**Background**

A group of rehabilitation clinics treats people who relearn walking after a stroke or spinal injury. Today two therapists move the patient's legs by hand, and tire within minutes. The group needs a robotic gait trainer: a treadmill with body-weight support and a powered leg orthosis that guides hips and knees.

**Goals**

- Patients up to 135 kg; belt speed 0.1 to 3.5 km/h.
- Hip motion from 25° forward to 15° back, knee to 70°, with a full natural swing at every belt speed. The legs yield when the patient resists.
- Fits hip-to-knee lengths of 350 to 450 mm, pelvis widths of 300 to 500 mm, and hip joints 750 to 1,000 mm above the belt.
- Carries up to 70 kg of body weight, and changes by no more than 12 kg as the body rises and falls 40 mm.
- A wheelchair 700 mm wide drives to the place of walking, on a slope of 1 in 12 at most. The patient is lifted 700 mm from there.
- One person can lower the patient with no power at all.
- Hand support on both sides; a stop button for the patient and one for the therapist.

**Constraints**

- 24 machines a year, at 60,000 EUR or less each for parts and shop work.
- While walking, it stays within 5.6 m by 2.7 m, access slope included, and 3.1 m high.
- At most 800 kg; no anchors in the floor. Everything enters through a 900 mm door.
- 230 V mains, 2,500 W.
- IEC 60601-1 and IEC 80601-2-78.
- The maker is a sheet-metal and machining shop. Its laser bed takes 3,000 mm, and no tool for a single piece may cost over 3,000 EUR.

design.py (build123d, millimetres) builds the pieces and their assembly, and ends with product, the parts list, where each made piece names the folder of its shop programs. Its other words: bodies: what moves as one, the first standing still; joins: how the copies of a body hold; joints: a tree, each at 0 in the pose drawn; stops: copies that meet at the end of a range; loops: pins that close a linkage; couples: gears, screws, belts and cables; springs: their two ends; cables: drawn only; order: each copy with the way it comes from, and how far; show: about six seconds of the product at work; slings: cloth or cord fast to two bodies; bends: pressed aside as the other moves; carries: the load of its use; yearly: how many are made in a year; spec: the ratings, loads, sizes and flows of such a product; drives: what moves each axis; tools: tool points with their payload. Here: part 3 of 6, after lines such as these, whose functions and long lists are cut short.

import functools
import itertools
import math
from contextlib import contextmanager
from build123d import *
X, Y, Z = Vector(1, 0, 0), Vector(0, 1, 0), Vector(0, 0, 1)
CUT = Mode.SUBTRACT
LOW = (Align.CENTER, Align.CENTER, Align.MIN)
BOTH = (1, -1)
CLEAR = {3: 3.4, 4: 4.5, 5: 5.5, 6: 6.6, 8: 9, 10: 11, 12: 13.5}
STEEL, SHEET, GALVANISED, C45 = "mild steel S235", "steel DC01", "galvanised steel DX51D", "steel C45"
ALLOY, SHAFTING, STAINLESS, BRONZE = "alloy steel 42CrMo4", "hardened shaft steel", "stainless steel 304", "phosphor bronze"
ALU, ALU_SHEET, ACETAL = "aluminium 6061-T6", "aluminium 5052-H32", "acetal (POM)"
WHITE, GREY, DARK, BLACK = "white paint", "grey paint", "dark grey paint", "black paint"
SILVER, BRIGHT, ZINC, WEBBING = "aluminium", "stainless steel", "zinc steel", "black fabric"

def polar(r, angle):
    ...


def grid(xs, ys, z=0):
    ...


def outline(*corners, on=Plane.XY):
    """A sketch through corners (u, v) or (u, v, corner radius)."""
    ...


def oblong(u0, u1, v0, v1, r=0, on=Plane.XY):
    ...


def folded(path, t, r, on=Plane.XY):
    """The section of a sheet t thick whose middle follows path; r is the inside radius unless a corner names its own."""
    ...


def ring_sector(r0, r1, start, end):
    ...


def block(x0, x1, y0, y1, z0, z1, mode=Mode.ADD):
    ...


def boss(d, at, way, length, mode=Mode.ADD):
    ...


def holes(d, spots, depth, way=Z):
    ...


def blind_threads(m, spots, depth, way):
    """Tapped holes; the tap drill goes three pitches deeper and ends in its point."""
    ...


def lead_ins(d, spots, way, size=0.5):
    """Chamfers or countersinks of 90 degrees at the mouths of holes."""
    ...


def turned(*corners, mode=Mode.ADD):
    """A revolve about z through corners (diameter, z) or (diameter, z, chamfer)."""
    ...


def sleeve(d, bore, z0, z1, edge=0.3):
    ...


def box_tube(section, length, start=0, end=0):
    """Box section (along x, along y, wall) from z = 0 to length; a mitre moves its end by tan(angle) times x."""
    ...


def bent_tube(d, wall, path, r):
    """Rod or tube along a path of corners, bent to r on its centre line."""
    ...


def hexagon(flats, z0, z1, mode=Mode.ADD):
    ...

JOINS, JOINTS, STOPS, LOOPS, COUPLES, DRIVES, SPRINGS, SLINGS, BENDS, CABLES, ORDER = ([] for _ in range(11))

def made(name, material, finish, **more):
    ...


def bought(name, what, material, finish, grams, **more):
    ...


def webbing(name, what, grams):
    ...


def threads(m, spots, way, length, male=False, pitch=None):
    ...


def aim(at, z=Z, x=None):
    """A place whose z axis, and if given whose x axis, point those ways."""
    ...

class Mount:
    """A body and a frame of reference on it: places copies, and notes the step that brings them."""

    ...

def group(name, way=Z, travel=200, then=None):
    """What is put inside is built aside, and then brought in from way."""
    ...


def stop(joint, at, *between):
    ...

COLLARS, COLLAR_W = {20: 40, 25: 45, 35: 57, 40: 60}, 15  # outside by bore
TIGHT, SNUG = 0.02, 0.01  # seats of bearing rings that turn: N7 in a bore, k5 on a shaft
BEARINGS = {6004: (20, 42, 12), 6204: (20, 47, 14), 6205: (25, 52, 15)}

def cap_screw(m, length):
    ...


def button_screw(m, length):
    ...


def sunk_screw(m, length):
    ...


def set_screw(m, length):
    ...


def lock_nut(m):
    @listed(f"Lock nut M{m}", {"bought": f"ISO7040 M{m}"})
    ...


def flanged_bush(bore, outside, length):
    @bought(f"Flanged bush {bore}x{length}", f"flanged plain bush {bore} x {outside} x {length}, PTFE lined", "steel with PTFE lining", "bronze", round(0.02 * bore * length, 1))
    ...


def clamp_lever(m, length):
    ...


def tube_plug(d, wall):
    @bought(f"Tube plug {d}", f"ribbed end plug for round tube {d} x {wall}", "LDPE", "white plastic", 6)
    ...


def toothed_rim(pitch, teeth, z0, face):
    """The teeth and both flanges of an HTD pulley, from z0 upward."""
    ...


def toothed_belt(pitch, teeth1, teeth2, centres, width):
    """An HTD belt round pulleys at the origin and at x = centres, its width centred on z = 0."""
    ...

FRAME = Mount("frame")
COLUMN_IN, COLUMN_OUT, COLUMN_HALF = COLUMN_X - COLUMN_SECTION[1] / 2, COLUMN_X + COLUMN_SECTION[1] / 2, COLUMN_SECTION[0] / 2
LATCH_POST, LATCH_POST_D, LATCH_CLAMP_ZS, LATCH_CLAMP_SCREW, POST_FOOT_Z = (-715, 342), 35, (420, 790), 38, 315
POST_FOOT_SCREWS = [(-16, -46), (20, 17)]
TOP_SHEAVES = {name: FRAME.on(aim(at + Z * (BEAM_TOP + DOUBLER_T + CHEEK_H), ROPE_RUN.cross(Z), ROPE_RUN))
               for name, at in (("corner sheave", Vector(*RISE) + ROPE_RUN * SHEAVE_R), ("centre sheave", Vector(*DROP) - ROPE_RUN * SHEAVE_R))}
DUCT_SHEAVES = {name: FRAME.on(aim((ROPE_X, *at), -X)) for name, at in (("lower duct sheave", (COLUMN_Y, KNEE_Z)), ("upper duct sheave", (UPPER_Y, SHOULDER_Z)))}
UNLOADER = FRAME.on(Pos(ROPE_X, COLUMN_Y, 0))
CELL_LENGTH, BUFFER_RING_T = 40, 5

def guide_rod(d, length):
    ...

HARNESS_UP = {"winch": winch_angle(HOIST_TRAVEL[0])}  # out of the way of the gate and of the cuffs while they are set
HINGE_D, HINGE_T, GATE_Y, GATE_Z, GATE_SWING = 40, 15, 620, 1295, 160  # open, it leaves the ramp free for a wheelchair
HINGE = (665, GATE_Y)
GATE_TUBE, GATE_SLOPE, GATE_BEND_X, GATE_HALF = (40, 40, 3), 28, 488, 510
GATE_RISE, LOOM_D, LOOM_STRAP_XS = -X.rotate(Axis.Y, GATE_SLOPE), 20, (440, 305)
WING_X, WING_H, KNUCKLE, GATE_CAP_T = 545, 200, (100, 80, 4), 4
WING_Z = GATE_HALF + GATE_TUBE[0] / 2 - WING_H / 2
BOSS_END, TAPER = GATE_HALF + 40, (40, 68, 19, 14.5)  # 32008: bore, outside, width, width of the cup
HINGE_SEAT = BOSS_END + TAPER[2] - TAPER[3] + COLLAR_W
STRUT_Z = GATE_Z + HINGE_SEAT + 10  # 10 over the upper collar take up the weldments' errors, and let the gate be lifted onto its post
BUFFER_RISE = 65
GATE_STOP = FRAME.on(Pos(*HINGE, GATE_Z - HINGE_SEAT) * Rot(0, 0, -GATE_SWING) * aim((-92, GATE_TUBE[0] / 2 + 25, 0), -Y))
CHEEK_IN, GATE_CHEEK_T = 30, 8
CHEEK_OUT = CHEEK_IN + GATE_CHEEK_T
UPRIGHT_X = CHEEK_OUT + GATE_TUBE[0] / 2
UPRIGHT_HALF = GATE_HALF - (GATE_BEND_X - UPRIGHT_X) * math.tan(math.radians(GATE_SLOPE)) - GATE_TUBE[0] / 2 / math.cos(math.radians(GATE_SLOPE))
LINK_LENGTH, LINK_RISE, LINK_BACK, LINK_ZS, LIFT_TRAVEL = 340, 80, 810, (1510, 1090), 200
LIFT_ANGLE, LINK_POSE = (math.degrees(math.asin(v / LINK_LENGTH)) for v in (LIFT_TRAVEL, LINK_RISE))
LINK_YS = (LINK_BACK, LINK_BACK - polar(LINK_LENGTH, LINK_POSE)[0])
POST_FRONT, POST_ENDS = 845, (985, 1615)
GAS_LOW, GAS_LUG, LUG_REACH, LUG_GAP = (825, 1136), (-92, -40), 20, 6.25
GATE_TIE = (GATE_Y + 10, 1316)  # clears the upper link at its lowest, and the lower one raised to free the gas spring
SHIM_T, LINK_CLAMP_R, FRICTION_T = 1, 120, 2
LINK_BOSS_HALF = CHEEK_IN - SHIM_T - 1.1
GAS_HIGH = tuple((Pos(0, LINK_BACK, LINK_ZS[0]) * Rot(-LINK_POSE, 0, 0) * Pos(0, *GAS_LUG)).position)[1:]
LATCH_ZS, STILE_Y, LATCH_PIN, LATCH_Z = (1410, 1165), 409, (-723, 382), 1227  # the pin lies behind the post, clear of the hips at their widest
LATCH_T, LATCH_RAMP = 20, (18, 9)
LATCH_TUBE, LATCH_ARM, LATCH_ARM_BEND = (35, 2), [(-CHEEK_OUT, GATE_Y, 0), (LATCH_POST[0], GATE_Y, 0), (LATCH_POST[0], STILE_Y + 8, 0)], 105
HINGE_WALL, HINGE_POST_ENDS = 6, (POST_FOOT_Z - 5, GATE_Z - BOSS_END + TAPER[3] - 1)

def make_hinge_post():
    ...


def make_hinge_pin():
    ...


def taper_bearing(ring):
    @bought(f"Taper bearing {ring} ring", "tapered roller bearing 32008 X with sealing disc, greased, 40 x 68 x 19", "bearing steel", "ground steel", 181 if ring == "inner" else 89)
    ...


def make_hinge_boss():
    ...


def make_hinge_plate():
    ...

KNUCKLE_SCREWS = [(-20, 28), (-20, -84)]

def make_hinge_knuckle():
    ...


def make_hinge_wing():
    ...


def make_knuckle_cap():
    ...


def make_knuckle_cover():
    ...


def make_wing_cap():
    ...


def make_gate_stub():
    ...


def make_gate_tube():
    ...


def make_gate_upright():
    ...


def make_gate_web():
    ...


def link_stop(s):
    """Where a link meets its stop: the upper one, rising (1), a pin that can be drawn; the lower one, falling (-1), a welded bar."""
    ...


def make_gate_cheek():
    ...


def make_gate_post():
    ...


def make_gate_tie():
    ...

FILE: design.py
@made("Stop bar", STEEL, WHITE)
def make_stop_bar():
    with BuildPart() as bar:
        sleeve(20, 0, -CHEEK_OUT - 4, CHEEK_OUT + 4, 0)
    return bar.part


@made("Spring lug", STEEL, WHITE)
def make_spring_lug():
    with BuildPart() as lug:
        extrude(outline((-15, -LUG_REACH), (15, -LUG_REACH), (15, 15, 14), (-15, 15, 14)), 5, dir=Z)
        Hole(5.2)
    return lug.part


@made("Latch arm", STEEL, WHITE)
def make_latch_arm():
    with BuildPart() as arm:
        bent_tube(*LATCH_TUBE, LATCH_ARM, LATCH_ARM_BEND)
    return arm.part


@made("Latch stile", STEEL, WHITE)
def make_latch_stile():
    with BuildPart() as stile:
        extrude(oblong(-28, 28, 1138, 1480, 8), 8, dir=Z)
        holes(8, [(0, z) for z in LATCH_ZS], 8)  # vents
    return stile.part


@made("Latch tongue", STEEL, WHITE)
def make_latch_tongue():
    with BuildPart() as tongue:
        extrude(outline((-19, -18, 16), (19, -18, 16), (19, STILE_Y - LATCH_PIN[1]), (-19, STILE_Y - LATCH_PIN[1])), 20, dir=Z)
        Hole(8)
    return tongue.part


PLUNGER = "index plunger M16x1.5, pin 10, travel 10, with its spring"


@bought("Plunger body", PLUNGER, "steel", ZINC, 34, threads=threads(16, [(0, 0, 0)], -Z, 20, True, 1.5))
def make_plunger_body():
    with BuildPart() as body:
        sleeve(16, 0, -20, 1, 0.8)
        hexagon(19, 0, 8)
        Hole(5.03)
    return body.part


@bought("Plunger pin", PLUNGER, "steel and PA6", "black plastic", 42)
def make_plunger_pin():
    with BuildPart() as pin:
        turned((0, -30), (10, -30, 1), (10, 8), (18, 8), (18, 26), (31, 30), (31, 40, 3), (0, 40))
    return pin.part


@made("Post foot", STEEL, WHITE)
def make_post_foot():
    face = -COLUMN_IN - LATCH_POST[0]
    with BuildPart() as plate:
        extrude(outline((face, -95), (35, -95, 10), (35, 30, 10), (face, 30)), 10, dir=Z)
        Hole(12)  # lead of the gate switch
        holes(6, POST_FOOT_SCREWS, 10)
    return plate.part


LATCH_POST_TOP = 1440


@made("Latch post", STAINLESS, BRIGHT)
def make_latch_post():
    with BuildPart() as post:
        sleeve(LATCH_POST_D, LATCH_POST_D - 6, 0, LATCH_POST_TOP + 20 - POST_FOOT_Z - 10, 0)
    return post.part


@made("Post clamp", ALU, SILVER)
def make_post_clamp():
    face = -COLUMN_IN - LATCH_POST[0]
    with BuildPart() as clamp:
        extrude(outline((face, -48), (face + 6, -48), (face + 6, -20), (27, -20), (27, 20), (face + 6, 20), (face + 6, 48), (face, 48), on=Plane.XZ), 24, both=True)
        holes(LATCH_POST_D + 0.2, [(0, 0, -20)], 40)
        holes(CLEAR[8], [(face, 0, LATCH_CLAMP_SCREW * s) for s in BOTH], 6, X)
        holes(8, [(0, 0, 0)], 30, X)
    return clamp.part


@made("Latch block", STEEL, ZINC)
def make_latch_block():
    (x, y), back, (run, rise) = (a - b for a, b in zip(LATCH_PIN, LATCH_POST)), STILE_Y - LATCH_POST[1], LATCH_RAMP
    with BuildPart() as keeper:
        extrude(outline((-29, -30, 6), (29, -30, 6), (12, back, 4), (-29, back, 4)), LATCH_T, dir=Z)
        extrude(outline((back - run, LATCH_T), (back, LATCH_T - rise), (back, LATCH_T), on=Plane.YZ), 30, both=True, mode=CUT)  # lifts the pin as the gate is pushed shut
        Hole(LATCH_POST_D / 2 + 0.2)
        holes(14, [(x, y - 1.5)], LATCH_T)  # 0.5 of play to open, 1.3 along the gate
        holes(8, [(0, 0, LATCH_T / 2)], 40, -Y)
    return keeper.part


@bought("Gate switch", "inductive safety switch 24 V, two channels, in a head for a 35 mm tube", "PBT", "white plastic", 190, threads=threads(6, [(0, -LATCH_POST_D / 2, 10)], -Y, 9.5))
def make_gate_switch():
    with BuildPart() as switch:
        extrude(oblong(-27, 27, -27, STILE_Y - LATCH_POST[1] - 3, 5), 46, dir=Z)
        holes(LATCH_POST_D + 0.2, [(0, 0)], 20)
        holes(6, [(0, 0, 10)], 27, -Y)
    return switch.part


@bought("Gate buffer", "magnetic door stop 36 x 25: pot magnet of 200 N in a rubber buffer, stud M8", "rubber with a steel plate", "black rubber", 70, threads=threads(8, [(0, 0, 0)], -Z, 10, True))
def make_gate_buffer():
    with BuildPart() as buffer:  # holds the open gate with 18 N m, which is 13 N at its latch end
        turned((0, -10), (8, -10, 0.6), (8, 0), (36, 0), (36, 25, 3), (0, 25))
    return buffer.part


@bought("Loom strap", "hook-and-loop cable band 25 wide", "polyester", WEBBING, 8, flexible=True)
def make_loom_strap():
    half = GATE_TUBE[0] / 2 + STRAP_T / 2
    side = [(0.1, half), (half, half, 6), (half, -half - 4, 6), (7, -half - LOOM_D, 6)]
    with BuildPart() as strap:
        extrude(folded(side + [(-c[0], *c[1:]) for c in side[::-1]], STRAP_T, 6), 12.5, both=True)
    return strap.part


def under_gate(x, drop=0):
    """A point on the axis of the gate's lower tube, or that far below it."""
    return Vector(x, GATE_Y, GATE_Z - GATE_HALF + (GATE_BEND_X - x) * math.tan(math.radians(GATE_SLOPE))) + GATE_RISE.cross(Y) * drop


@made("Link", STEEL, WHITE)
def make_link():
    with BuildPart() as link:
        box_tube(GATE_TUBE, LINK_LENGTH + 46)
        holes(25.25, [(-30, 0, 23 + z) for z in (0, LINK_LENGTH - LINK_CLAMP_R, LINK_LENGTH)], 60, X)
    return link.part


@made("Link boss", STEEL, WHITE)
def make_link_boss():
    with BuildPart() as tube:
        sleeve(25, 18, -LINK_BOSS_HALF, LINK_BOSS_HALF, 0.5)
    return tube.part


@bought("Link shim", "shim ring DIN 988 16 x 22 x 1", "steel", "bright steel", 1.4)
def make_link_shim():
    with BuildPart() as shim:  # chosen from 0.3 to 1.5, to suit the fork as it is welded and painted
        sleeve(22, 16.1, 0, SHIM_T, 0)
    return shim.part


@made("Clamp boss", STEEL, WHITE)
def make_clamp_boss():
    with BuildPart() as plug:
        sleeve(25, 0, FRICTION_T - CHEEK_IN, GATE_TUBE[0] / 2 + 3, 0)
        blind_threads(8, [(0, 0, FRICTION_T - CHEEK_IN)], 16, Z)
    return plug.part


@bought("Friction washer", "friction washer 28 x 8.4 x 2, brake lining", "phenolic fibre", "black plastic", 2)
def make_friction_washer():
    with BuildPart() as ring:  # under the lever's 4 kN it holds 420 N at the hips
        sleeve(28, 8.4, 0, FRICTION_T, 0)
    return ring.part


@made("Link pin", ALLOY, "blackened steel")
def make_link_pin():
    grip = 2 * CHEEK_OUT
    with BuildPart() as pin:
        turned((0, -grip), (15.97, -grip, 0.5), (15.97, 0), (24, 0), (24, 6, 1), (0, 6))
        blind_threads(10, [(0, 0, -grip)], 20, Z)
    return pin.part


@made("Pin washer", STEEL, ZINC)
def make_pin_washer():
    with BuildPart() as washer:
        sleeve(28, CLEAR[10], 0, 3, 0)
    return washer.part


# Its force rises by 40 % over the stroke while its lever shortens: it balances the 63 kg of the orthosis within 35 N all the way.
# With the upper stop pin and the clamp lever out the links rise to 42 degrees, where it stands at its free length and its foot is bolted in or out unloaded.
GAS_SPRING = "gas spring with eyes 14/28, stroke 150, length 420, 1800 N"


def gas_eye():
    boss(20, (-6, 0, 0), X, 12)
    block(-6, 6, -7, 7, 0, 33)
    holes(10.1, [(-6, 0, 0)], 12, X)


@bought("Gas spring tube", GAS_SPRING, "steel", BLACK, 420)
def make_gas_tube():
    with BuildPart() as tube:
        turned((0, 32), (28, 32, 2), (28, 236, 2), (14.1, 236), (14.1, 40), (0, 40))
        gas_eye()
    return tube.part


@bought("Gas spring rod", GAS_SPRING, "steel", "chrome", 280)
def make_gas_rod():
    with BuildPart() as rod:
        sleeve(14, 0, 32, 220)
        gas_eye()
    return rod.part


# ---------------------------------------------------------------- pelvis frame, drawn from the hip axis like the leg plates

WIDTH_TRAVEL, WIDTH_LEAD = (-50, 125), 4  # each side: 260 to 610 between the pads
END_X, END_T = 491, 15
BACK_BAR = (425, 450, 30)  # front, back, half height
BAR_SCREWS, BLOCK_SCREWS, BLOCK_BOLT_Z = [(437.5, 17 * s) for s in BOTH], [(25, 45 * s) for s in BOTH], 17
CUSHION_Y, WHEEL_X = 150, 520
BACK_TRAVEL, BACK_GUIDE_Y, BLOCK_DEEP, BACK_ROD_D = (-10, 50), 210, 40, 20  # the back pad brings the patient's hips onto the axis
BACK_BOARD_T, BACK_HALF, PELVIS_STRAP_Z, PELVIS_STRAP_XS = 10, 110, 52, (62, 90)


@made("Pelvis cheek", ALU, WHITE)
def make_pelvis_cheek():
    pins = [z + LINK_RISE - HIP_Z for z in LINK_ZS]
    low, high, back, nose = pins[1] - 28, pins[0] + 28, LINK_YS[1] + 28, CUSHION_Y + BACK_TRAVEL[1]
    with BuildPart() as cheek:
        extrude(outline((back, low, 25), (back, high, 25), (back - 58, high, 25), (PELVIS_Y - 32, ROD_ZS[0] + 25, 25), (PELVIS_Y - 60, SCREW_Z + 60, 30), (nose, SCREW_Z + 60, 5),
                        (nose, SCREW_Z - 60, 5), (PELVIS_Y - 60, SCREW_Z - 60, 30), (PELVIS_Y - 32, ROD_ZS[1] - 25, 25), (back - 58, low, 25)), PLATE, dir=Z)
        extrude(oblong(BACK_BAR[0] - 2, BACK_BAR[1] + 2, SCREW_Z - BACK_BAR[2] - 2, SCREW_Z + BACK_BAR[2] + 2, 4), PLATE, dir=Z, mode=CUT)
        extrude(oblong(nose + 60, PELVIS_Y - 60, SCREW_Z - 32, SCREW_Z + 32, 20), PLATE, dir=Z, mode=CUT)
        holes(54, [(PELVIS_Y, SCREW_Z)], PLATE)
        holes(ROD_D + 0.3, [(PELVIS_Y, z) for z in ROD_ZS], PLATE)
        holes(16, [(LINK_YS[1], z) for z in pins], PLATE)
        holes(CLEAR[8], [(front + y, SCREW_Z + z) for front in (BACK_GUIDE_Y, BACK_BAR[1]) for y, z in BLOCK_SCREWS], PLATE)
    return cheek.part


def cheek_spacer():
    block(-CHEEK_IN, CHEEK_IN, 0, BLOCK_DEEP, -58, 58)
    for s in BOTH:
        blind_threads(8, [(s * CHEEK_IN, *at) for at in BLOCK_SCREWS], 19, -X * s)


@made("Pelvis block", ALU, SILVER)
def make_pelvis_block():
    with BuildPart() as spacer:
        cheek_spacer()
        holes(10, [(0, 0, s * BLOCK_BOLT_Z) for s in BOTH], BLOCK_DEEP, Y)
    return spacer.part


@made("Back guide", ALU, SILVER)
def make_back_guide():
    with BuildPart() as guide:
        cheek_spacer()
        holes(BACK_ROD_D + 0.25, [(0, 0, s * BLOCK_BOLT_Z) for s in BOTH], BLOCK_DEEP, Y)
        holes(8, [(0, BLOCK_DEEP / 2, BLOCK_BOLT_Z)], 45)
    return guide.part


@made("Back rod", STAINLESS, BRIGHT)
def make_back_rod():
    return guide_rod(BACK_ROD_D, BACK_GUIDE_Y + BLOCK_DEEP - BACK_TRAVEL[0] - CUSHION_Y)


@made("Back bar", ALU, SILVER)
def make_back_bar():
    with BuildPart() as bar:
        block(-END_X, END_X, *BACK_BAR[:2], -BACK_BAR[2], BACK_BAR[2])
        holes(CLEAR[10], [(0, BACK_BAR[0], s * BLOCK_BOLT_Z) for s in BOTH], 30, Y)
        for s in BOTH:
            blind_threads(8, [(s * END_X, *at) for at in BAR_SCREWS], 18, -X * s)
    return bar.part


@made("Width rod", SHAFTING, "chrome")
def make_width_rod():
    return guide_rod(ROD_D, 2 * END_X)


@made("End plate", ALU, SILVER)
def make_end_plate():
    low, high = ROD_ZS[1] - 24, ROD_ZS[0] + 24
    with BuildPart() as plate:
        extrude(outline((PELVIS_Y - 24, low, 10), (PELVIS_Y + 24, low, 10), (BACK_BAR[1] + 2, SCREW_Z - 40, 20), (BACK_BAR[1] + 2, SCREW_Z + 40, 20),
                        (PELVIS_Y + 24, high, 10), (PELVIS_Y - 24, high, 10)), END_T, dir=Z)
        holes(CLEAR[10], [(PELVIS_Y, z) for z in ROD_ZS], END_T)
        holes(CLEAR[8], [(y, SCREW_Z + z) for y, z in BAR_SCREWS], END_T)
        holes(14, [(PELVIS_Y, SCREW_Z)], END_T)
    return plate.part


WIDTH_SCREW = "lead screw Tr20 x 4, half right-hand and half left-hand, ends 12, with two flanged nuts"

@bought("Width screw", WIDTH_SCREW, "steel", "bright steel", 2150)
def make_width_screw():
    with BuildPart() as screw:
        turned((0, -END_X - END_T), (12, -END_X - END_T, 0.5), (12, 1.1 - END_X), (20, 1.1 - END_X, 0.5), (20, END_X - 1.1, 0.5), (12, END_X - 1.1), (12, WHEEL_X + 28, 0.5), (0, WHEEL_X + 28))
        block(5, 7, -6, 6, WHEEL_X, WHEEL_X + 28, CUT)  # flat for the handwheel's screw
    return screw.part


@functools.cache
def width_nut(hand):
    @bought(f"Width nut {hand} hand", WIDTH_SCREW, "bronze", "bronze", 210)
    def make():
        with BuildPart() as nut:
            turned((20.1, -24), (30, -24, 0.8), (30, 0), (52, 0), (52, 8), (20.1, 8))
            holes(CLEAR[5], WIDTH_NUT_SCREWS, 8)
        return nut.part
    return make


@bought("Handwheel", "two-spoke handwheel 140, bore 12, M6 set screw", "PA6 with a steel hub", "black plastic", 330, threads=threads(6, [(6, 0, 10)], X, 9))
def make_handwheel():
    with BuildPart() as wheel:
        sleeve(140, 104, 26, 52, 0)
        fillet(wheel.edges().filter_by(GeomType.CIRCLE), 8)
        block(-12, 12, -58, 58, 31, 43)
        sleeve(32, 0, 0, 45, 1)
        holes(12, [(0, 0)], 28)
        holes(6, [(0, 0, 10)], 20, X)
    return wheel.part


@made("Back board", ALU, "black anodised aluminium")
def make_back_board():
    spots = [(0, s * BLOCK_BOLT_Z, BACK_BOARD_T) for s in BOTH]
    with BuildPart() as board:
        extrude(oblong(-BACK_HALF, BACK_HALF, -120, 120, 40), BACK_BOARD_T, dir=Z)
        for s in BOTH:
            extrude(oblong(s * 25, s * 90, -100, 0, 20), BACK_BOARD_T, dir=Z, mode=CUT)
            holes(6, [(s * x, PELVIS_STRAP_Z) for x in PELVIS_STRAP_XS], BACK_BOARD_T)
        holes(CLEAR[10], spots, BACK_BOARD_T, -Z)
        lead_ins(CLEAR[10], spots, -Z, 5.7)
    return board.part


@webbing("Pelvis strap", "44 wide, two eyelets in a doubled end, 5 kN", 25)
def make_pelvis_strap():
    back, side = CUSHION_Y + STRAP_T / 2, VEST[0] + 1.5 * STRAP_T
    with BuildPart() as strap:  # draws the vest back onto the pad, against 680 N from each hip drive; unbuckled before the gate is opened
        extrude(folded([(PELVIS_STRAP_XS[0] - 16, back), (BACK_HALF + 3, back), (side, 60), (side, CINCH_Y - 45)], STRAP_T, 3), 22, both=True)
        holes(6.2, [(x, CUSHION_Y, 0) for x in PELVIS_STRAP_XS], STRAP_T, Y)
    return strap.part


@bought("Back cushion", "vinyl-covered foam cushion 220 x 240 x 40, self-adhesive back", "foam", WEBBING, 210)
def make_back_cushion():
    with BuildPart() as cushion:
        extrude(oblong(-BACK_HALF, BACK_HALF, -120, 120, 40), 40, dir=Z)
        fillet(cushion.faces().sort_by(Axis.Z)[-1].edges(), 18)
    return cushion.part


def weld_lugs(mount, at, way, base):
    for x in (LUG_GAP, -LUG_GAP - 5):
        mount.put(make_spring_lug, aim((x, *at), X, way.cross(X)), way, 20, weld=base)


def build_gate():
    gate, pin = Mount("gate"), Mount("latch pin")
    post = FRAME.on(Pos(*LATCH_POST, 0))
    for z in LATCH_CLAMP_ZS:
        post.put(make_post_clamp, Pos(0, 0, z), X)
        FRAME.screws(button_screw(8, 30), [(6 - COLUMN_IN, LATCH_POST[1], z + LATCH_CLAMP_SCREW * s) for s in BOTH], X)
    tube = post.put(make_latch_post, Pos(0, 0, POST_FOOT_Z + 10), Z, 520)
    post.screws(set_screw(8, 10), [(LATCH_POST_D / 2 + 10, 0, z) for z in LATCH_CLAMP_ZS], X)
    for z in (920, 935, 990, LATCH_Z - 37):
        post.collar(35, aim((0, 0, z), Z, -Y), Z, 560, tube, lever=z == 935)
    keeper = post.put(make_latch_block, Pos(0, 0, LATCH_Z - 22), Z, 280)
    post.screws(set_screw(8, 10), [(0, -LATCH_POST_D / 2 - 10, LATCH_Z - 12)], -Y)
    post.put(make_gate_switch, Pos(0, 0, LATCH_POST_TOP))
    post.screws(set_screw(6, 10), [(0, -LATCH_POST_D / 2 - 10, LATCH_POST_TOP + 10)], -Y)

    pivot = FRAME.put(make_hinge_post, Pos(*HINGE, HINGE_POST_ENDS[0]), Z, 460)
    FRAME.screws(set_screw(8, 10), [(HINGE[0] - HINGE_D / 2 - 10, HINGE[1], z + HINGE_T / 2) for z in (POST_FOOT_Z, GATE_Z - HINGE_SEAT - HINGE_T)], -X)
    FRAME.collar(HINGE_D, Pos(*HINGE, GATE_Z - HINGE_SEAT), Z, 50, pivot)
    for z, way in zip(HINGE_POST_ENDS, (-Z, Z)):
        FRAME.put(tube_plug(HINGE_D, HINGE_WALL), aim((*HINGE, z), way), way, 20, press=pivot)
    slants, wings, plates, edges = [], [], [], []
    with group("gate", Z, 24, Y * 300):
        back = gate.put(make_gate_post, Pos(0, POST_FRONT + 20, POST_ENDS[0] + 20))
        weld_lugs(gate, GAS_LOW, -Y, back)
        cheeks = [gate.put(make_gate_cheek, aim((x, 0, 0), X), X * s, weld=back) for x, s in ((CHEEK_IN, 1), (-CHEEK_OUT, -1))]
        gate.put(make_gate_tie, aim((-CHEEK_IN, *GATE_TIE), X), -Y, weld=cheeks)
        bar = gate.put(make_stop_bar, aim((0, *link_stop(-1)), X), X, 90, weld=cheeks)
        for s in BOTH:
            z, up = GATE_Z + s * WING_Z, Z * s
            slope, rise = polar(1, GATE_SLOPE)
            slant = gate.put(make_gate_tube, aim((GATE_BEND_X, GATE_Y, GATE_Z + s * GATE_HALF), -X * slope - up * rise, up * slope - X * rise), X, weld=cheeks[0])
            stub = gate.put(make_gate_stub, aim((WING_X - GATE_CAP_T, GATE_Y, GATE_Z + s * GATE_HALF), -X, up), X, weld=slant)
            cap = gate.put(make_wing_cap, aim((WING_X - GATE_CAP_T, GATE_Y, z), X, Y * s), X, weld=stub)
            wings.append(gate.put(make_hinge_wing, aim((WING_X, GATE_Y, z), X), X, weld=cap))
            knuckle = gate.put(make_hinge_knuckle, Pos(*HINGE, z - WING_H / 2), X, weld=wings[-1])
            gate.put(make_knuckle_cap, aim((*HINGE, z - s * WING_H / 2), -up), -up, weld=knuckle)
            plates.append(gate.put(make_hinge_plate, aim((*HINGE, z + s * WING_H / 2), up), up, weld=knuckle))
            slants.append(slant)
            edges += [stub, cap]
        upright = gate.put(make_gate_upright, Pos(UPRIGHT_X, GATE_Y, GATE_Z - UPRIGHT_HALF), X, weld=[cheeks[0], *slants])
        for x in LOOM_STRAP_XS:
            gate.put(make_loom_strap, aim(under_gate(x), GATE_RISE, -Y), in_place="wound", tie=slant)
        gate.put(make_gate_web, aim((0, GATE_Y + 4, GATE_Z), -Y), Y, weld=[upright, *edges])
        reach = [gate.put(make_latch_arm, Pos(0, 0, z), -X, weld=cheeks[1]) for z in LATCH_ZS]
        stile = gate.put(make_latch_stile, aim((LATCH_POST[0], STILE_Y + 8, 0), -Y), -Y, weld=reach)
        gate.put(make_latch_tongue, Pos(*LATCH_PIN, LATCH_Z), -Y, weld=stile)
        for s, plate in zip(BOTH, plates):
            ring = gate.put(make_hinge_boss, aim((*HINGE, GATE_Z + s * BOSS_END), Z * s), Z * s, 30, glue=plate)
            seat = aim((*HINGE, GATE_Z + s * (BOSS_END - TAPER[3])), Z * s)
            JOINS.append([gate.unit([(taper_bearing("inner"), "frame"), (taper_bearing("outer"), "gate")], seat, Z * s, 30)[1], ring, "press"])
            cover = gate.on(aim((HINGE[0], GATE_Y - KNUCKLE[1] / 2, GATE_Z + s * WING_Z), -Y))
            cover.put(make_knuckle_cover)
            cover.screws(button_screw(4, 8), [(*at, 2) for at in KNUCKLE_SCREWS], Z)
    collar = FRAME.collar(HINGE_D, Pos(*HINGE, GATE_Z + HINGE_SEAT - COLLAR_W), Y, 100)
    FRAME.put(make_hinge_pin, Pos(*HINGE, STRUT_Z + HINGE_T), Z, 80, clamp=collar)
    FRAME.screws(set_screw(8, 10), [(HINGE[0], HINGE[1] + HINGE_D / 2 + 10, STRUT_Z + HINGE_T / 2)], Y)
    buffer, = GATE_STOP.screws(make_gate_buffer, [(0, BUFFER_RISE, 0)], Z)
    _, bolt = gate.unit([(make_plunger_body, "gate"), (make_plunger_pin, pin.body)], Pos(*LATCH_PIN, LATCH_Z + 20))

    FRAME.joint("gate", "hinge", gate, (*HINGE, GATE_Z), -Z, (0, GATE_SWING), after={"latch": 10} | HARNESS_UP, holds_by=[bolt, keeper])
    gate.joint("latch", "slide", pin, (*LATCH_PIN, LATCH_Z), Z, (0, 10))
    stop("gate", 0, stile, keeper)
    stop("gate", GATE_SWING, wings[1], buffer)
    return gate, bar, cheeks[1]


def build_back_pad(pelvis, guide, cheek):
    pad, zs, end = pelvis.on(body="back pad"), (BLOCK_BOLT_Z, -BLOCK_BOLT_Z), BACK_GUIDE_Y + BLOCK_DEEP - BACK_TRAVEL[0]
    with group("back pad", -Y, 80):
        board = pad.put(make_back_board, aim((0, CUSHION_Y, 0), -Y))
        rods = [pad.put(make_back_rod, aim((0, CUSHION_Y, z), Y), Y) for z in zs]
        pad.screws(sunk_screw(10, 20), [(0, CUSHION_Y - BACK_BOARD_T, z) for z in zs], -Y)
        pad.put(make_back_cushion, aim((0, CUSHION_Y - BACK_BOARD_T, 0), -Y), -Y, glue=board)
        for s in BOTH:
            pad.put(make_pelvis_strap, aim((0, 0, PELVIS_STRAP_Z), Z * s, X * s), Y)
            pad.screws(make_stem_washer, [(s * x, CUSHION_Y + STRAP_T, PELVIS_STRAP_Z) for x in PELVIS_STRAP_XS], Y)
            pad.screws(button_screw(6, 12), [(s * x, CUSHION_Y + STRAP_T + 2, PELVIS_STRAP_Z) for x in PELVIS_STRAP_XS], Y)
    ends = [pad.put(make_pin_washer, aim((0, end, z), Y), Z, 150) for z in zs[::-1]]
    pad.screws(cap_screw(10, 20), [(0, end + 3, z) for z in zs], Y, Z * 200)
    knob = pelvis.knob(8, 40, (0, BACK_GUIDE_Y + BLOCK_DEEP / 2, BLOCK_BOLT_Z + BACK_ROD_D / 2), Z)
    pelvis.joint("back pad", "slide", pad, (0, BACK_GUIDE_Y, BLOCK_BOLT_Z), Y, BACK_TRAVEL, holds_by=[knob, rods[0]])
    stop("back pad", BACK_TRAVEL[0], ends[0], guide)
    stop("back pad", BACK_TRAVEL[1], board, cheek)


def build_pelvis():
    pelvis = Mount("pelvis", Pos(0, 0, HIP_Z))
    wheel = pelvis.on(aim((0, PELVIS_Y, SCREW_Z), X), "width screw")
    pelvis.put(make_pelvis_cheek, aim((-CHEEK_OUT, 0, 0), X))
    guide = pelvis.put(make_back_guide, Pos(0, BACK_GUIDE_Y, SCREW_Z), X)
    pelvis.put(make_pelvis_block, Pos(0, BACK_BAR[1], SCREW_Z), X)
    cheek = pelvis.put(make_pelvis_cheek, aim((CHEEK_IN, 0, 0), X), X)
    for s in BOTH:
        pelvis.screws(cap_screw(8, 25), [(s * CHEEK_OUT, front + y, SCREW_Z + z) for front in (BACK_GUIDE_Y, BACK_BAR[1]) for y, z in BLOCK_SCREWS], X * s)
    pelvis.put(make_back_bar, Pos(0, 0, SCREW_Z), X, 550)
    pelvis.screws(cap_screw(10, 55), [(0, BACK_BAR[0], SCREW_Z + s * BLOCK_BOLT_Z) for s in BOTH], -Y)
    build_back_pad(pelvis.on(Pos(0, 0, SCREW_Z)), guide, cheek)
    rods = [pelvis.put(make_width_rod, aim((-END_X, PELVIS_Y, z), X), X, 550) for z in ROD_ZS]
    seat = LEG_X - OUTER - PLATE
    screw, *nuts = wheel.unit([(make_width_screw, wheel.body), (width_nut("right"), "left hip carrier", aim((0, 0, seat), -Z)),
                               (width_nut("left"), "right hip carrier", aim((0, 0, -seat), Z))], way=Z, travel=560)
    legs = {}
    for s, side, nut in zip(BOTH, ("left", "right"), nuts):
        out = X * s
        inner = pelvis.collar(25, aim((s * (LEG_X + WIDTH_TRAVEL[0] - LINEAR_BUSH[1] / 2), PELVIS_Y, ROD_ZS[1]), -out), out, 320, rods[1])
        with group(f"{side} leg", out, 340):
            leg = legs[side] = build_leg(side)
        leg["hip"].screws(cap_screw(5, 16), [(-s * (OUTER + PLATE + 8), PELVIS_Y + y, SCREW_Z + z) for y, z in WIDTH_NUT_SCREWS], -out, Y * -550, 110)
        with group(f"{side} end plate", out, 80):
            end = pelvis.put(make_end_plate, aim((s * (END_X + END_T / 2) - END_T / 2, 0, 0), X))
            pelvis.put(flanged_bush(12, 14, 15), aim((s * END_X, PELVIS_Y, SCREW_Z), -out), -out, 20, press=end)
        pelvis.screws(cap_screw(10, 35), [(s * (END_X + END_T), PELVIS_Y, z) for z in ROD_ZS], out)
        pelvis.screws(button_screw(8, 30), [(s * (END_X + END_T), y, SCREW_Z + z) for y, z in BAR_SCREWS], out)
        width = pelvis.joint(f"{side} hip width", "slide", leg["hip"], (s * LEG_X, PELVIS_Y, SCREW_Z), out, WIDTH_TRAVEL)
        COUPLES.append({"follows": width, "drive": "handwheel", "ratio": WIDTH_LEAD / 360, "between": [nut, screw], "unit": True})
        stop(width, WIDTH_TRAVEL[0], leg["bushes"][1], inner)
        stop(width, WIDTH_TRAVEL[1], leg["bushes"][1], end)
    wheel.put(make_handwheel, Pos(0, 0, WHEEL_X))
    wheel.screws(set_screw(6, 10), [(15, 0, WHEEL_X + 10)], X)
    pelvis.joint("handwheel", "hinge", wheel, (0, PELVIS_Y, SCREW_Z), -X, [v * 360 / WIDTH_LEAD for v in WIDTH_TRAVEL])
    return pelvis, legs


def fit_link_pin(mount, y, z):
    pin = mount.put(make_link_pin, aim((CHEEK_OUT, y, z), X), X, 105)
    mount.put(make_pin_washer, aim((-CHEEK_OUT, y, z), -X), -X, 30)
    mount.screws(cap_screw(10, 20), [(-CHEEK_OUT - 3, y, z)], -X)
    return pin


def build_orthosis(gate, bar, cheek):
    """The parallelogram with its gas spring, and the pelvis unit on it."""
    links = [Mount(f"{name} link", Pos(0, LINK_BACK, z) * Rot(-LINK_POSE, 0, 0)) for name, z in zip(("upper", "lower"), LINK_ZS)]
    low, high = Vector(0, *GAS_LOW), Vector(0, *GAS_HIGH)
    rod = Mount("gas spring rod", aim(low, (high - low).normalized(), X))
    barrel = rod.on(body="gas spring tube")

    def bolt_eye(mount, at):
        mount.screws(cap_screw(10, 35), [(LUG_GAP + 5, *at)], X)
        mount.screws(lock_nut(10), [(-LUG_GAP - 5, *at)], -X)

    tubes = []
    for link, z in zip(links, LINK_ZS):
        with group(link.body, *((Z, 560) if link is links[0] else (link.way(-Y), 300))):
            tubes.append(link.put(make_link, aim((0, -LINK_LENGTH - 23, 0), Y)))
            bosses = {y: link.put(make_link_boss, aim((0, y, 0), X), X, weld=tubes[-1]) for y in (0, -LINK_LENGTH)}
            plug = link.put(make_clamp_boss, aim((0, -LINK_CLAMP_R, 0), X), -X, weld=tubes[-1])
            if link is links[0]:
                weld_lugs(link, GAS_LUG, -Z, tubes[-1])
                link.put(make_friction_washer, aim((-CHEEK_IN, -LINK_CLAMP_R, 0), X), -X, 20, glue=plug)
                rod.unit([(make_gas_rod, rod.body), (make_gas_tube, barrel.body, aim((0, 0, (high - low).length), -Z))], way=-Z)
                bolt_eye(link, GAS_LUG)
            for y, tube in bosses.items():
                for s in BOTH:
                    link.put(flanged_bush(16, 18, 17), aim((s * LINK_BOSS_HALF, y, 0), X * s), X * s, 25, press=tube)
                    link.put(make_link_shim, aim((s * (LINK_BOSS_HALF + 1), y, 0), X * s), X * s, 10)
        fit_link_pin(gate, LINK_YS[0], z)
    bolt_eye(gate, GAS_LOW)
    with group("pelvis unit", -Y, 100):
        pelvis, legs = build_pelvis()
    for z in LINK_ZS:
        fit_link_pin(Mount("pelvis"), LINK_YS[1], z + LINK_RISE)
    bars = fit_link_pin(gate, *link_stop(1)), bar
    clamp = links[0].on(aim((-CHEEK_OUT, -LINK_CLAMP_R, 0), -X, -Z))  # locks the height while the cuffs are fitted; undone for walking
    lining = clamp.put(make_friction_washer)
    clamp.put(make_pin_washer, Pos(0, 0, FRICTION_T))
    clamp.put(clamp_lever(8, 25), Pos(0, 0, FRICTION_T + 3))

    room = dict(HARNESS_UP)
    for side in legs:
        room |= {f"{side} thigh length": THIGH_RANGE[0] - THIGH, f"{side} knee": KNEE_RANGE[1] - POSE[side][1]}
    gate.joint("lift", "hinge", links[0], (0, LINK_BACK, LINK_ZS[0]), -X, (-LIFT_ANGLE - LINK_POSE, LIFT_ANGLE - LINK_POSE), after=room, holds_by=[lining, cheek])
    gate.joint("lower link", "hinge", links[1], (0, LINK_BACK, LINK_ZS[1]), -X)
    links[0].joint("pelvis level", "hinge", pelvis, (0, -LINK_LENGTH, 0), X)
    gate.joint("gas spring foot", "hinge", rod, low, X)
    rod.joint("gas spring", "slide", barrel, (0, 0, 150), Z)
    LOOPS.append({"between": [links[1].body, pelvis.body], "at": links[1].point(0, -LINK_LENGTH, 0), "axis": list(X)})
    LOOPS.append({"between": [barrel.body, links[0].body], "at": list(high), "axis": list(X)})
    for s, link, bar in zip(BOTH, tubes, bars):
        stop("lift", s * LIFT_ANGLE - LINK_POSE, link, bar)
    return legs


# ---------------------------------------------------------------- leg actuator: a servo motor turns a ball nut, the screw pushes
# The origin is the trunnion, the screw runs along z with its rod end below, the motor lies at +y.

ACT_HALF, ACT_DEEP, ACT_CENTRES = 30.8, 16, 65  # housing: half width, half length; screw to motor
ACT_BEARING = (25, 42, 9)
SHELF, MOTOR_FRAME, MOTOR_PILOT, MOTOR_BORE, MOTOR_SHAFT = 8, 60, 50, 53.5, 14
BELT_TAKE_UP, NUT_BAR_T = 1.5, 4  # the motor slides so far each way; the belt's tolerance and its tension need 1
MOTOR_SCREWS = [polar(35, 45 + 90 * k) for k in range(4)]
NUT_SCREWS = [polar(19, 45 + 90 * k) for k in range(4)]
BALL_D, BALL_LEAD, BALL_LENGTH, NUT_FACE, NUT_FLANGE, NUT_LENGTH = 16, 5, 150, -25, 10, 42
NUT_D, NUT_PILOT = 28, 4  # the nut's ground spigot centres it in the spindle
PULLEY_TEETH, PULLEY_LENGTH, ACT_BORE, SPINDLE_KEY = 28, 22, 37, (6, 14, ACT_DEEP + 9)  # key: width, length, middle
ROD_END_REACH, BELT_CAP_SCREWS = 24, grid((-24, 24), (-21,), ACT_DEEP)
BALL_SCREW = "ball screw and flanged nut 16 x 5 with centring spigot, thread 150 long, end M10, 13.5 kN"
LEG_MOTOR = "AC servo motor 230 V 200 W, 60 mm flange, 0.64 N m, 1.9 N m peak, 4500 rpm, with encoder"


@made("Actuator housing", ALU, SILVER)
def make_actuator_housing():
    with BuildPart() as housing:
        extrude(oblong(-ACT_HALF, ACT_HALF, -27, ACT_CENTRES + 31, 4), ACT_DEEP, both=True)
        block(-ACT_HALF, ACT_HALF, 28, 100, -ACT_DEEP, ACT_DEEP - SHELF, CUT)
        holes(ACT_BORE, [(0, 0, -ACT_DEEP)], 2 * ACT_DEEP)
        for s in BOTH:
            holes(ACT_BEARING[1], [(0, 0, s * ACT_DEEP)], ACT_BEARING[2], -Z * s)
            lead_ins(ACT_BEARING[1], [(0, 0, s * ACT_DEEP)], -Z * s)
            lead_ins(12, [(s * ACT_HALF, 0, 0)], -X * s)
        holes(12, [(-ACT_HALF, 0, 0)], 2 * ACT_HALF, X)
        blind_threads(3, BELT_CAP_SCREWS, 8, -Z)
        holes(MOTOR_BORE, [(0, ACT_CENTRES, 0)], ACT_DEEP)  # 60 mm servo flange: pilot 50, four M4 on 70
        with BuildSketch():
            with Locations(*[(x, y + ACT_CENTRES) for x, y in MOTOR_SCREWS]):
                SlotCenterToCenter(2 * BELT_TAKE_UP, CLEAR[4], rotation=90)
        extrude(amount=ACT_DEEP, mode=CUT)
    return housing.part


@made("Motor nut bar", STEEL, ZINC)
def make_motor_nut_bar():
    half = MOTOR_SCREWS[0][1]
    with BuildPart() as bar:  # slides on the housing's shelf with the motor
        extrude(oblong(-5, 5, -half - 6, half + 6, 2), NUT_BAR_T, dir=Z)
        holes(4, [(0, s * half) for s in BOTH], NUT_BAR_T)
    return bar.part


@functools.cache
def thrust_bearing(ring):
    @bought(f"Bearing 7905 {ring} ring", "angular contact ball bearing 7905, 25 x 42 x 9", "bearing steel", "ground steel", 21)
    def make():
        with BuildPart() as race:
            sleeve(*((32, ACT_BEARING[0]) if ring == "inner" else (ACT_BEARING[1], 32.4)), 0, ACT_BEARING[2])
        return race.part
    return make


@made("Nut spindle", C45, "blackened steel")
def make_nut_spindle():
    seat, top = ACT_BEARING[0], ACT_DEEP + PULLEY_LENGTH
    with BuildPart() as spindle:
        turned((17, NUT_FACE + NUT_PILOT + 0.5), (NUT_D, NUT_FACE + NUT_PILOT + 0.5), (NUT_D, NUT_FACE, 0.5),
               (48, NUT_FACE, 0.5), (48, -ACT_DEEP - 1, 0.5), (31, -ACT_DEEP - 1), (31, -ACT_DEEP), (seat + SNUG, -ACT_DEEP),
               (seat + SNUG, top - 4), (22.6, top - 4), (22.6, top - 1), (seat, top - 1), (seat, top + 8, 1), (17, top + 8))
        holes(5, [(*at, NUT_FACE) for at in NUT_SCREWS], 8)
        with BuildSketch(Plane.YZ.offset(seat / 2 - 2)):  # seat of a low key, DIN 6885-3
            with Locations((0, SPINDLE_KEY[2])):
                SlotOverall(SPINDLE_KEY[1], SPINDLE_KEY[0], rotation=90)
        extrude(amount=3, mode=CUT)
    return spindle.part


@bought("Key 6x4x14", "parallel key DIN 6885-3 A 6 x 4 x 14", "steel C45", "bright steel", 2.4)
def make_spindle_key():
    with BuildPart() as key:
        with BuildSketch():
            SlotOverall(SPINDLE_KEY[1], SPINDLE_KEY[0], rotation=90)
        extrude(amount=4)
    return key.part


@bought("Spindle lock nut", "slotted lock nut KM5, M25 x 1.5, self-locking", "steel", "bright steel", 25, threads=threads(25, [(0, 0, 0)], Z, 7, pitch=1.5))
def make_spindle_nut():
    with BuildPart() as nut:
        sleeve(38, 25, 0, 7, 0.6)
        with PolarLocations(19, 4):
            Box(4, 5, 7, align=LOW, mode=CUT)
    return nut.part


def leg_pulley(bore, hub, key, key_top):
    with BuildPart() as pulley:
        boss(hub, (0, 0, 0), Z, 8)
        toothed_rim(5, PULLEY_TEETH, 8, PULLEY_LENGTH - 11)
        Hole(bore / 2)
        block(0, key_top, -key / 2, key / 2, 0, PULLEY_LENGTH, CUT)
        if bore == MOTOR_SHAFT:
            holes(4, [(0, 0, 4)], hub, Y)
    return pulley.part


@bought("Spindle pulley", "timing pulley HTD 5M, 28 teeth, 9 mm belt, bore 25, keyway", "aluminium", SILVER, 45)
def make_spindle_pulley():
    return leg_pulley(ACT_BEARING[0], 31.5, 6, 14.6)


@bought("Motor pulley", "timing pulley HTD 5M, 28 teeth, 9 mm belt, bore 14, keyway", "aluminium", SILVER, 60, threads=threads(4, [(0, 7, 4)], Y, 8))
def make_motor_pulley():
    return leg_pulley(MOTOR_SHAFT, 30, 5, 9.3)


@bought("Actuator belt", "timing belt HTD 5M, 9 wide, endless, 270 long, 54 teeth", "rubber", "black rubber", 8, flexible=True)
def make_actuator_belt():
    with BuildPart() as belt:
        toothed_belt(5, PULLEY_TEETH, PULLEY_TEETH, ACT_CENTRES, 9)
    return belt.part


@made("Belt cap", "PA12", "black plastic")
def make_belt_cap():
    with BuildPart() as cap:
        extrude(oblong(-28, 28, -25, -12, 3, on=Plane.XY.offset(ACT_DEEP)), 2, dir=Z)
        for wall, mode in ((0, Mode.ADD), (1.5, CUT)):
            with BuildSketch(Plane((0, (ACT_CENTRES + BELT_TAKE_UP) / 2, ACT_DEEP), x_dir=Y, z_dir=Z)):
                SlotCenterToCenter(ACT_CENTRES + BELT_TAKE_UP, 54 - 2 * wall)
            extrude(amount=PULLEY_LENGTH + 2.5 - wall, mode=mode)
        Hole(20.5)
        for s in BOTH:
            block(s * 19, s * 30, ACT_CENTRES - 33, ACT_CENTRES + 33, ACT_DEEP, ACT_DEEP + NUT_BAR_T + 1.5, CUT)  # over the nut bars
        holes(CLEAR[3], BELT_CAP_SCREWS, 2)
    return cap.part


@bought("Ball nut", BALL_SCREW, "bearing steel", "grey steel", 190, threads=threads(BALL_D, [(0, 0, NUT_FACE)], -Z, NUT_LENGTH, pitch=BALL_LEAD))
def make_ball_nut():
    with BuildPart() as nut:
        sleeve(NUT_D - SNUG, BALL_D, NUT_FACE - NUT_LENGTH, NUT_FACE + NUT_PILOT, 0.5)
        sleeve(48, BALL_D, NUT_FACE - NUT_FLANGE, NUT_FACE, 0)
        holes(CLEAR[5], [(*at, NUT_FACE) for at in NUT_SCREWS], NUT_FLANGE, -Z)
    return nut.part


@bought("Ball screw", BALL_SCREW, "bearing steel", "bright steel", 215, threads=threads(BALL_D, [(0, 0, 0)], Z, BALL_LENGTH, True, BALL_LEAD) + threads(10, [(0, 0, 0)], -Z, 10, True))
def make_ball_screw():
    with BuildPart() as screw:
        turned((0, -10), (10, -10, 0.8), (10, 0), (BALL_D, 0), (BALL_D, BALL_LENGTH, 0.8), (0, BALL_LENGTH))
    return screw.part


@bought("Load cell", "S-beam load cell 3 kN with built-in amplifier, 24 V, 4-20 mA, M10 both ends, lead with M8 plug", "stainless steel", BRIGHT, 110, threads=threads(10, [(0, 0, 0), (0, 0, CELL_LENGTH - 11)], Z, 11))
def make_load_cell():
    with BuildPart() as cell:
        extrude(oblong(-17, 17, 0, CELL_LENGTH, 2, on=Plane.YZ), 8, both=True)
        block(-8, 8, -17, 9, 11, 13, CUT)
        block(-8, 8, -9, 17, CELL_LENGTH - 13, CELL_LENGTH - 11, CUT)
        holes(10, [(0, 0, 0), (0, 0, CELL_LENGTH - 11)], 11)
    return cell.part


ROD_END = "rod end M10, male, bore 10, 14 kN, stud cut to 34"


@bought("Rod end", ROD_END, "steel", ZINC, 36, threads=threads(10, [(0, 0, ROD_END_REACH)], Z, 10, True))
def make_rod_end():
    with BuildPart() as eye:
        boss(28, (-5.25, 0, 0), X, 10.5)
        sleeve(10, 0, 10, ROD_END_REACH + 10, 0.8)
        hexagon(16, ROD_END_REACH - 5, ROD_END_REACH)  # its jam nut
        Sphere(9.55, mode=CUT)
    return eye.part


@bought("Rod end ball", ROD_END, "bearing steel", "chrome", 17)
def make_rod_end_ball():
    with BuildPart() as ball:
        Sphere(9.5)
        Box(20, 20, 14, mode=Mode.INTERSECT)
        Hole(5)
    return ball.part


@bought("Leg motor", LEG_MOTOR, "aluminium and steel", BLACK, 750)
def make_leg_motor():
    half = MOTOR_FRAME / 2
    with BuildPart() as motor:
        extrude(oblong(-half, half, -half, half, 4), 7, dir=-Z)
        with BuildSketch(Plane.XY.offset(-7)) as body:
            Rectangle(MOTOR_FRAME, MOTOR_FRAME)
            chamfer(body.vertices(), 17)
        extrude(amount=-53)
        turned((0, -80), (56, -80, 3), (56, -60), (0, -60))  # encoder
        boss(MOTOR_PILOT, (0, 0, 0), Z, 3)
        holes(MOTOR_SHAFT + 0.1, [(0, 0, -50)], 53)
        holes(CLEAR[4], MOTOR_SCREWS, 7, -Z)
    return motor.part


@bought("Leg motor rotor", LEG_MOTOR, "steel", "bright steel", 100)
def make_leg_rotor():
    with BuildPart() as rotor:
        sleeve(MOTOR_SHAFT, 0, -49.9, 30, 0.5)
        block(0, 9, -2.5, 2.5, 9, 28)  # key
    return rotor.part


def build_actuator(name, link, trunnion, lever, pin, across):
    """Hangs one actuator between trunnions on link and a pin on lever; gives the copies that the leg refers to."""
    top, eye = Vector(*link.point(*trunnion)), Vector(*lever.point(*pin))
    reach = (top - eye).length
    case = Mount(f"{name} actuator", aim(top, (top - eye).normalized(), across))
    rod, nut, rotor = (case.on(body=f"{name} {part}") for part in ("screw", "nut", "rotor"))
    face, belt_z = ACT_DEEP - SHELF, ACT_DEEP + PULLEY_LENGTH - 7
    housing, inner = case.put(make_actuator_housing), []
    for s in BOTH:
        case.put(flanged_bush(10, 12, 9), aim((s * ACT_HALF, 0, 0), X * s), X * s, 15, press=housing)
        inner += case.unit([(thrust_bearing("inner"), nut.body), (thrust_bearing("outer"), case.body)], aim((0, 0, s * ACT_DEEP), -Z * s), Z * s, 15)[:1]
    nut.put(make_nut_spindle, way=-Z, travel=70, press=inner)
    nut.put(make_spindle_key, aim((ACT_BEARING[0] / 2 - 2, 0, SPINDLE_KEY[2]), X), X, 25)
    wheel = nut.put(make_spindle_pulley, Pos(0, 0, ACT_DEEP), Z, 35)
    nut.put(make_spindle_nut, Pos(0, 0, ACT_DEEP + PULLEY_LENGTH), Z, 12)
    ball_nut, screw = case.unit([(make_ball_nut, nut.body), (make_ball_screw, rod.body, Pos(0, 0, ROD_END_REACH + CELL_LENGTH - reach))], way=-Z, travel=120)
    nut.screws(cap_screw(5, 16), [(*at, NUT_FACE - NUT_FLANGE) for at in NUT_SCREWS], -Z)
    motor = case.unit([(make_leg_motor, case.body), (make_leg_rotor, rotor.body)], Pos(0, ACT_CENTRES, face), -Z, 60)
    for s in BOTH:
        case.put(make_motor_nut_bar, Pos(s * MOTOR_SCREWS[0][0], ACT_CENTRES, ACT_DEEP), Z, 30)
    case.screws(cap_screw(4, 20), [(x, y + ACT_CENTRES, face - 7) for x, y in MOTOR_SCREWS], -Z)
    pinion = rotor.put(make_motor_pulley, Pos(0, ACT_CENTRES, ACT_DEEP), Z, 30)
    rotor.screws(set_screw(4, 8), [(0, ACT_CENTRES + MOTOR_SHAFT / 2 + 8, ACT_DEEP + 4)], Y)
    belt = case.put(make_actuator_belt, aim((0, 0, belt_z), Z, Y), in_place="wound")  # endless: it slides on with both pulleys
    case.put(make_belt_cap, travel=160)
    case.screws(button_screw(3, 8), [(x, y, z + 2) for x, y, z in BELT_CAP_SCREWS], Z)
    rod.put(make_load_cell, Pos(0, 0, ROD_END_REACH - reach), -Z, 20)
    case.unit([(make_rod_end, rod.body), (make_rod_end_ball, lever.body, aim((0, 0, 0), X))], Pos(0, 0, -reach), -Z, 20)

    link.joint(f"{name} trunnion", "hinge", case, trunnion, X)
    case.joint(f"{name} stroke", "slide", rod, (0, 0, NUT_FACE), Z)  # the cheeks beside its eye keep the screw from turning
    case.joint(f"{name} nut", "hinge", nut, (0, 0, 0), Z)
    case.joint(f"{name} motor", "hinge", rotor, (0, ACT_CENTRES, 0), Z)
    LOOPS.append({"between": [rod.body, lever.body], "at": list(eye), "axis": list(X)})
    COUPLES.append({"follows": f"{name} nut", "drive": f"{name} stroke", "ratio": -360 / BALL_LEAD, "between": [ball_nut, screw], "unit": True})
    COUPLES.append({"follows": f"{name} motor", "drive": f"{name} nut", "between": [pinion, wheel], "belt": belt})
    return {"motor": motor, "case": case, "cell": rod.on(Pos(0, 0, ROD_END_REACH + CELL_LENGTH / 2 - reach))}


# ---------------------------------------------------------------- legs
# Plates are drawn as seen from the patient's left: their x runs backward, their y upward.

HIP_Z, LEG_X, THIGH = 1230, 310, 420
THIGH_RANGE, HIP_RANGE, KNEE_RANGE, SHANK_TRAVEL = (340, 460), (-20, 30), (0, 80), (-35, 65)  # the shank sets from 300 to 400
POSE = {"left": (17, 6), "right": (3, 2)}  # flexion of hip and knee
PLATE, UPPER_T, INNER, OUTER, UPPER = 8, 12, 23, 32, 44  # plate thicknesses, faced where the thigh slides; inside faces of the three pairs of plates
TRUNNION_FLANGE_T, TRUNNION_SCREW = 2, 11
HIP_PIN, KNEE_PIN = polar(100, 95), polar(75, 145)  # levers
HIP_TRUNNION, KNEE_TRUNNION = (182, 95), (-61, 180)
# A joint's stop is shut in: a dowel of each outer plate runs in a slot in the inner plate's round head, and a spool covers both slots.
STOP_R, STOP_D, HIP_STOP, KNEE_STOP, HEAD_R, SPACER_D = 31, 10, 0, 90, 43, 16
KNEE_SPACER = polar(HEAD_R + SPACER_D / 2 + 2, 80)
CAP_SCREWS, CAP_D, CAP_T, ENCODER_FLANGE_T = [polar(26.5, 45 + 90 * k) for k in range(4)], 62, 7, 5
PELVIS_Y, ROD_ZS, SCREW_Z, ROD_D = 390, (165, -20), 72, 25  # guide rods and width screw, from the hip axis
LINEAR_BUSH = (40, 112)
HIP_SPACERS = [(85, 12), (272, 150), (335, 112), (PELVIS_Y + 12, 25)]
HIP_COVER_SCREWS = [(70, 48), (205, 68), (240, 140)]
BRIDGE_Y, BRIDGE_TOP, BRIDGE_SCREW_Z, HIP_LEAD_WAY = 129, 63, 43, (160, 56)
PAD_Z, PAD_SIDE, PAD_SEAT, PAD_PLATE_T, PAD_T, PAD_SCREWS = 25, 95, 66, 6, 58, [polar(14, 120 * k) for k in range(3)]
GUARD_Z, HIP_EARTH, NECK_EARTH_Y, THIGH_EARTH, SHANK_EARTH = 70, (200, 128), -4.5, (70, 116), (18, -92)
GUARD_SCREWS = [(PELVIS_Y - 12, GUARD_Z + 48 * s) for s in BOTH]
WIDTH_NUT_SCREWS = [polar(21, 45 + 90 * k) for k in range(4)]
NECK_SCREWS, NECK = [(y, z) for y in (-13, 4, 21) for z in (-58, -87)], (-22, 30, -95, -50)
GUIDE_Y, GUIDE_ZS, GUIDE_D, GUIDE_FLANGE, GUIDE_WASHER_T, UPPER_YS = 10, (170, 232), 14, 26, 5, (-33, 36)
THIGH_COVER_SCREWS = [(-18, -155), (-18, -235)]
JACK_X, JACK_Y, JACK_Z, JACK_HALF, JACK_D, JACK_LEAD, JACK_SCREW_ZS = 50, -44, -120, 11, 12, 2, (-98, -107)
JACK_NUT, JACK_NUT_Z = 18, 145
JACK_SLOT = (JACK_NUT + 0.1, JACK_NUT + 1.3)
JACK_FORK_SCREWS = [(-66, JACK_NUT_Z + 7 * s) for s in BOTH]
# Each cuff is set sideways on a square rod, and fore and aft on a square stem; a star knob locks each.
CUFF_ROD, CUFF_STEM, STEM_OFFSET, CUFF_REACH, STEM_TRAVEL = 20, 15, 26, 60, 15
ROD_PLAY, STEM_PLAY, ROD_GROOVE, CLAMP_HALF = 0.2, 0.3, (6.4, CUFF_REACH + 6.1, 2), (14, 20)  # groove: width, length, depth
CUFF_X, CALF_STEM_X, CALF_STEM_Z, THIGH_CUFF = 175, 97.5, 22, (165, -9, 140)
THIGH_ROD, THIGH_FOOT_Y = (136, THIGH_CUFF[2] - STEM_OFFSET), 110
LEAD_Y, CLIP_SCREW, CLIP_H, NECK_CLIP_Z = 43.5, 14, 9, -72
SHANK_HALF, RUNG_Z, SLIDER_Z, FOOT_RUNG_Z, BOW_Z, BOW_Y = 27, -112, -181, -271, -60, -115
RUNG_SCREW = 26
LIFTER_XS, LIFTER_TOP, LIFTER_LENGTH = (112, 238), -185, 215


def trunnion_screws(y, z):
    return [(y, z + s * TRUNNION_SCREW) for s in BOTH]


def joint_seat(trunnion, stop_angle):
    """The bores of a 6004 bearing, of a trunnion pin and of the stop's dowel, and the M4 of the flanges."""
    holes(BEARINGS[6004][1], [(0, 0)], PLATE)
    holes(10, [trunnion], PLATE)
    holes(STOP_D, [polar(STOP_R, stop_angle)], PLATE)
    holes(4, CAP_SCREWS + trunnion_screws(*trunnion), PLATE)


def stop_slot(start, end):
    """The dowel's way from start to end. It meets the slot's ends 2 degrees further on, with 1.9 kN at the knee's peak and 3.1 at the hip's."""
    wide = STOP_D + 1
    with BuildSketch() as slot:
        SlotArc(Edge.make_circle(STOP_R, start_angle=start - 1, end_angle=end + 1), wide)
    extrude(slot.sketch, PLATE, dir=Z, mode=CUT)

@made("Hip plate", ALU, "black anodised aluminium")
def make_hip_plate():
    front, back, top, bottom = PELVIS_Y - 30, PELVIS_Y + 30, ROD_ZS[0] + 30, ROD_ZS[1] - 30
    with BuildPart() as plate:
        extrude(outline((-33, -33, 28), (28, -33, 30), (285, 92, 20), (front, 92, 8), (front, bottom, 25), (back, bottom, 25), (back, top, 25), (front, top, 15),
                        (front - 15, 178, 15), (255, 178, 40), (0, 48, 30), (-33, 26, 25)), PLATE, dir=Z)
        joint_seat(HIP_TRUNNION, HIP_STOP)
        holes(CLEAR[6], [*HIP_SPACERS, (BRIDGE_Y, BRIDGE_SCREW_Z)], PLATE)
        holes(4, HIP_COVER_SCREWS, PLATE)
        holes(LINEAR_BUSH[0], [(PELVIS_Y, z) for z in ROD_ZS], PLATE)
        holes(30.5, [(PELVIS_Y, SCREW_Z)], PLATE)
        holes(5, [HIP_EARTH] + GUARD_SCREWS + [(PELVIS_Y + y, SCREW_Z + z) for y, z in WIDTH_NUT_SCREWS], PLATE)
        holes(28, [(100, 50), HIP_LEAD_WAY], PLATE)  # cable ways
        holes(40, [(230, 102)], PLATE)
    return plate.part


@made("Hip crank", ALU, "black anodised aluminium")
def make_hip_crank():
    head = (-20, 22)
    with BuildPart() as crank:
        extrude(outline((NECK[0], NECK[2], 4), (NECK[1], NECK[2], 4), (NECK[1], -46, 20), *[polar(HEAD_R, a) for a in head],
                        (HIP_PIN[0] + 11, HIP_PIN[1] + 13, 10), (NECK[0], HIP_PIN[1] + 13, 10), (-27, 0, 60)), PLATE, dir=Z)
        extrude(ring_sector(STOP_R, HEAD_R, *head), PLATE, dir=Z)
        stop_slot(*[HIP_STOP + a for a in HIP_RANGE])
        holes(25, [(0, 0)], PLATE)
        holes(10, [HIP_PIN], PLATE)
        holes(CLEAR[6], NECK_SCREWS, PLATE)
    return crank.part


CARRIER_D, CARRIER_SEAT, CARRIER_LENGTH, MAGNET_T = 14, UPPER - 6, 7, 2.5


@made("Joint shaft", ALLOY, "blackened steel")
def make_joint_shaft():
    half = [(30, INNER, 0.5), (25.05, INNER), (25.05, OUTER, 0.5), (20 + SNUG, OUTER), (20 + SNUG, UPPER, 0.5)]
    with BuildPart() as shaft:
        turned((0, -UPPER), *[(c[0], -c[1], *c[2:]) for c in half[::-1]], *half, (CARRIER_D, UPPER), (CARRIER_D, CARRIER_SEAT), (0, CARRIER_SEAT))
    return shaft.part


@made("Joint spool", "PA12", "black plastic")
def make_joint_spool():
    half = [(35, INNER - 3.3), (2 * HEAD_R, INNER - 3.3, 0.5), (2 * HEAD_R, INNER - 0.3), (30.4, INNER - 0.3, 0.5)]
    with BuildPart() as spool:  # keeps fingers out of the stop's slots
        turned(*half, *[(c[0], -c[1], *c[2:]) for c in half[::-1]])
    return spool.part


@made("Magnet carrier", "brass C360", "brass")
def make_magnet_carrier():
    with BuildPart() as carrier:  # keeps the magnet 4 off the steel all round
        sleeve(CARRIER_D - 0.05, 0, 0, CARRIER_LENGTH)
        holes(6.1, [(0, 0, CARRIER_LENGTH)], MAGNET_T, -Z)
    return carrier.part


@bought("Encoder magnet", "encoder magnet 6 x 2.5, NdFeB, magnetised across its diameter", "NdFeB", "chrome", 0.5)
def make_encoder_magnet():
    with BuildPart() as magnet:
        Cylinder(3, MAGNET_T, align=LOW)
    return magnet.part


@made("Lever pin", ALLOY, "blackened steel")
def make_lever_pin():
    head, end = INNER + PLATE, 0.3 - INNER - PLATE
    with BuildPart() as pin:
        turned((0, end), (9.98, end, 0.5), (9.98, head), (16, head), (16, head + 3, 0.5), (0, head + 3))
        blind_threads(6, [(0, 0, end)], 13, Z)
    return pin.part


@made("Lever pin spacer", STAINLESS, BRIGHT)
def make_lever_pin_spacer():
    with BuildPart() as spacer:
        sleeve(13, 10.2, 0, INNER - 7, 0)
    return spacer.part


@made("Rod end cheek", ACETAL, "white plastic")
def make_rod_end_cheek():
    with BuildPart() as cheek:
        turned((17, 5.35), (26, 5.35, 0.5), (26, INNER, 0.5), (13.25, INNER), (13.25, 8), (17, 8))
    return cheek.part


@made("Trunnion pin", ALLOY, "blackened steel")
def make_trunnion_pin():
    with BuildPart() as pin:
        turned((0, -9), (9.99, -9, 0.5), (9.99, PLATE), (31, PLATE), (31, PLATE + TRUNNION_FLANGE_T, 0.3), (0, PLATE + TRUNNION_FLANGE_T))
        holes(CLEAR[4], [(*at, PLATE) for at in trunnion_screws(0, 0)], TRUNNION_FLANGE_T)
    return pin.part
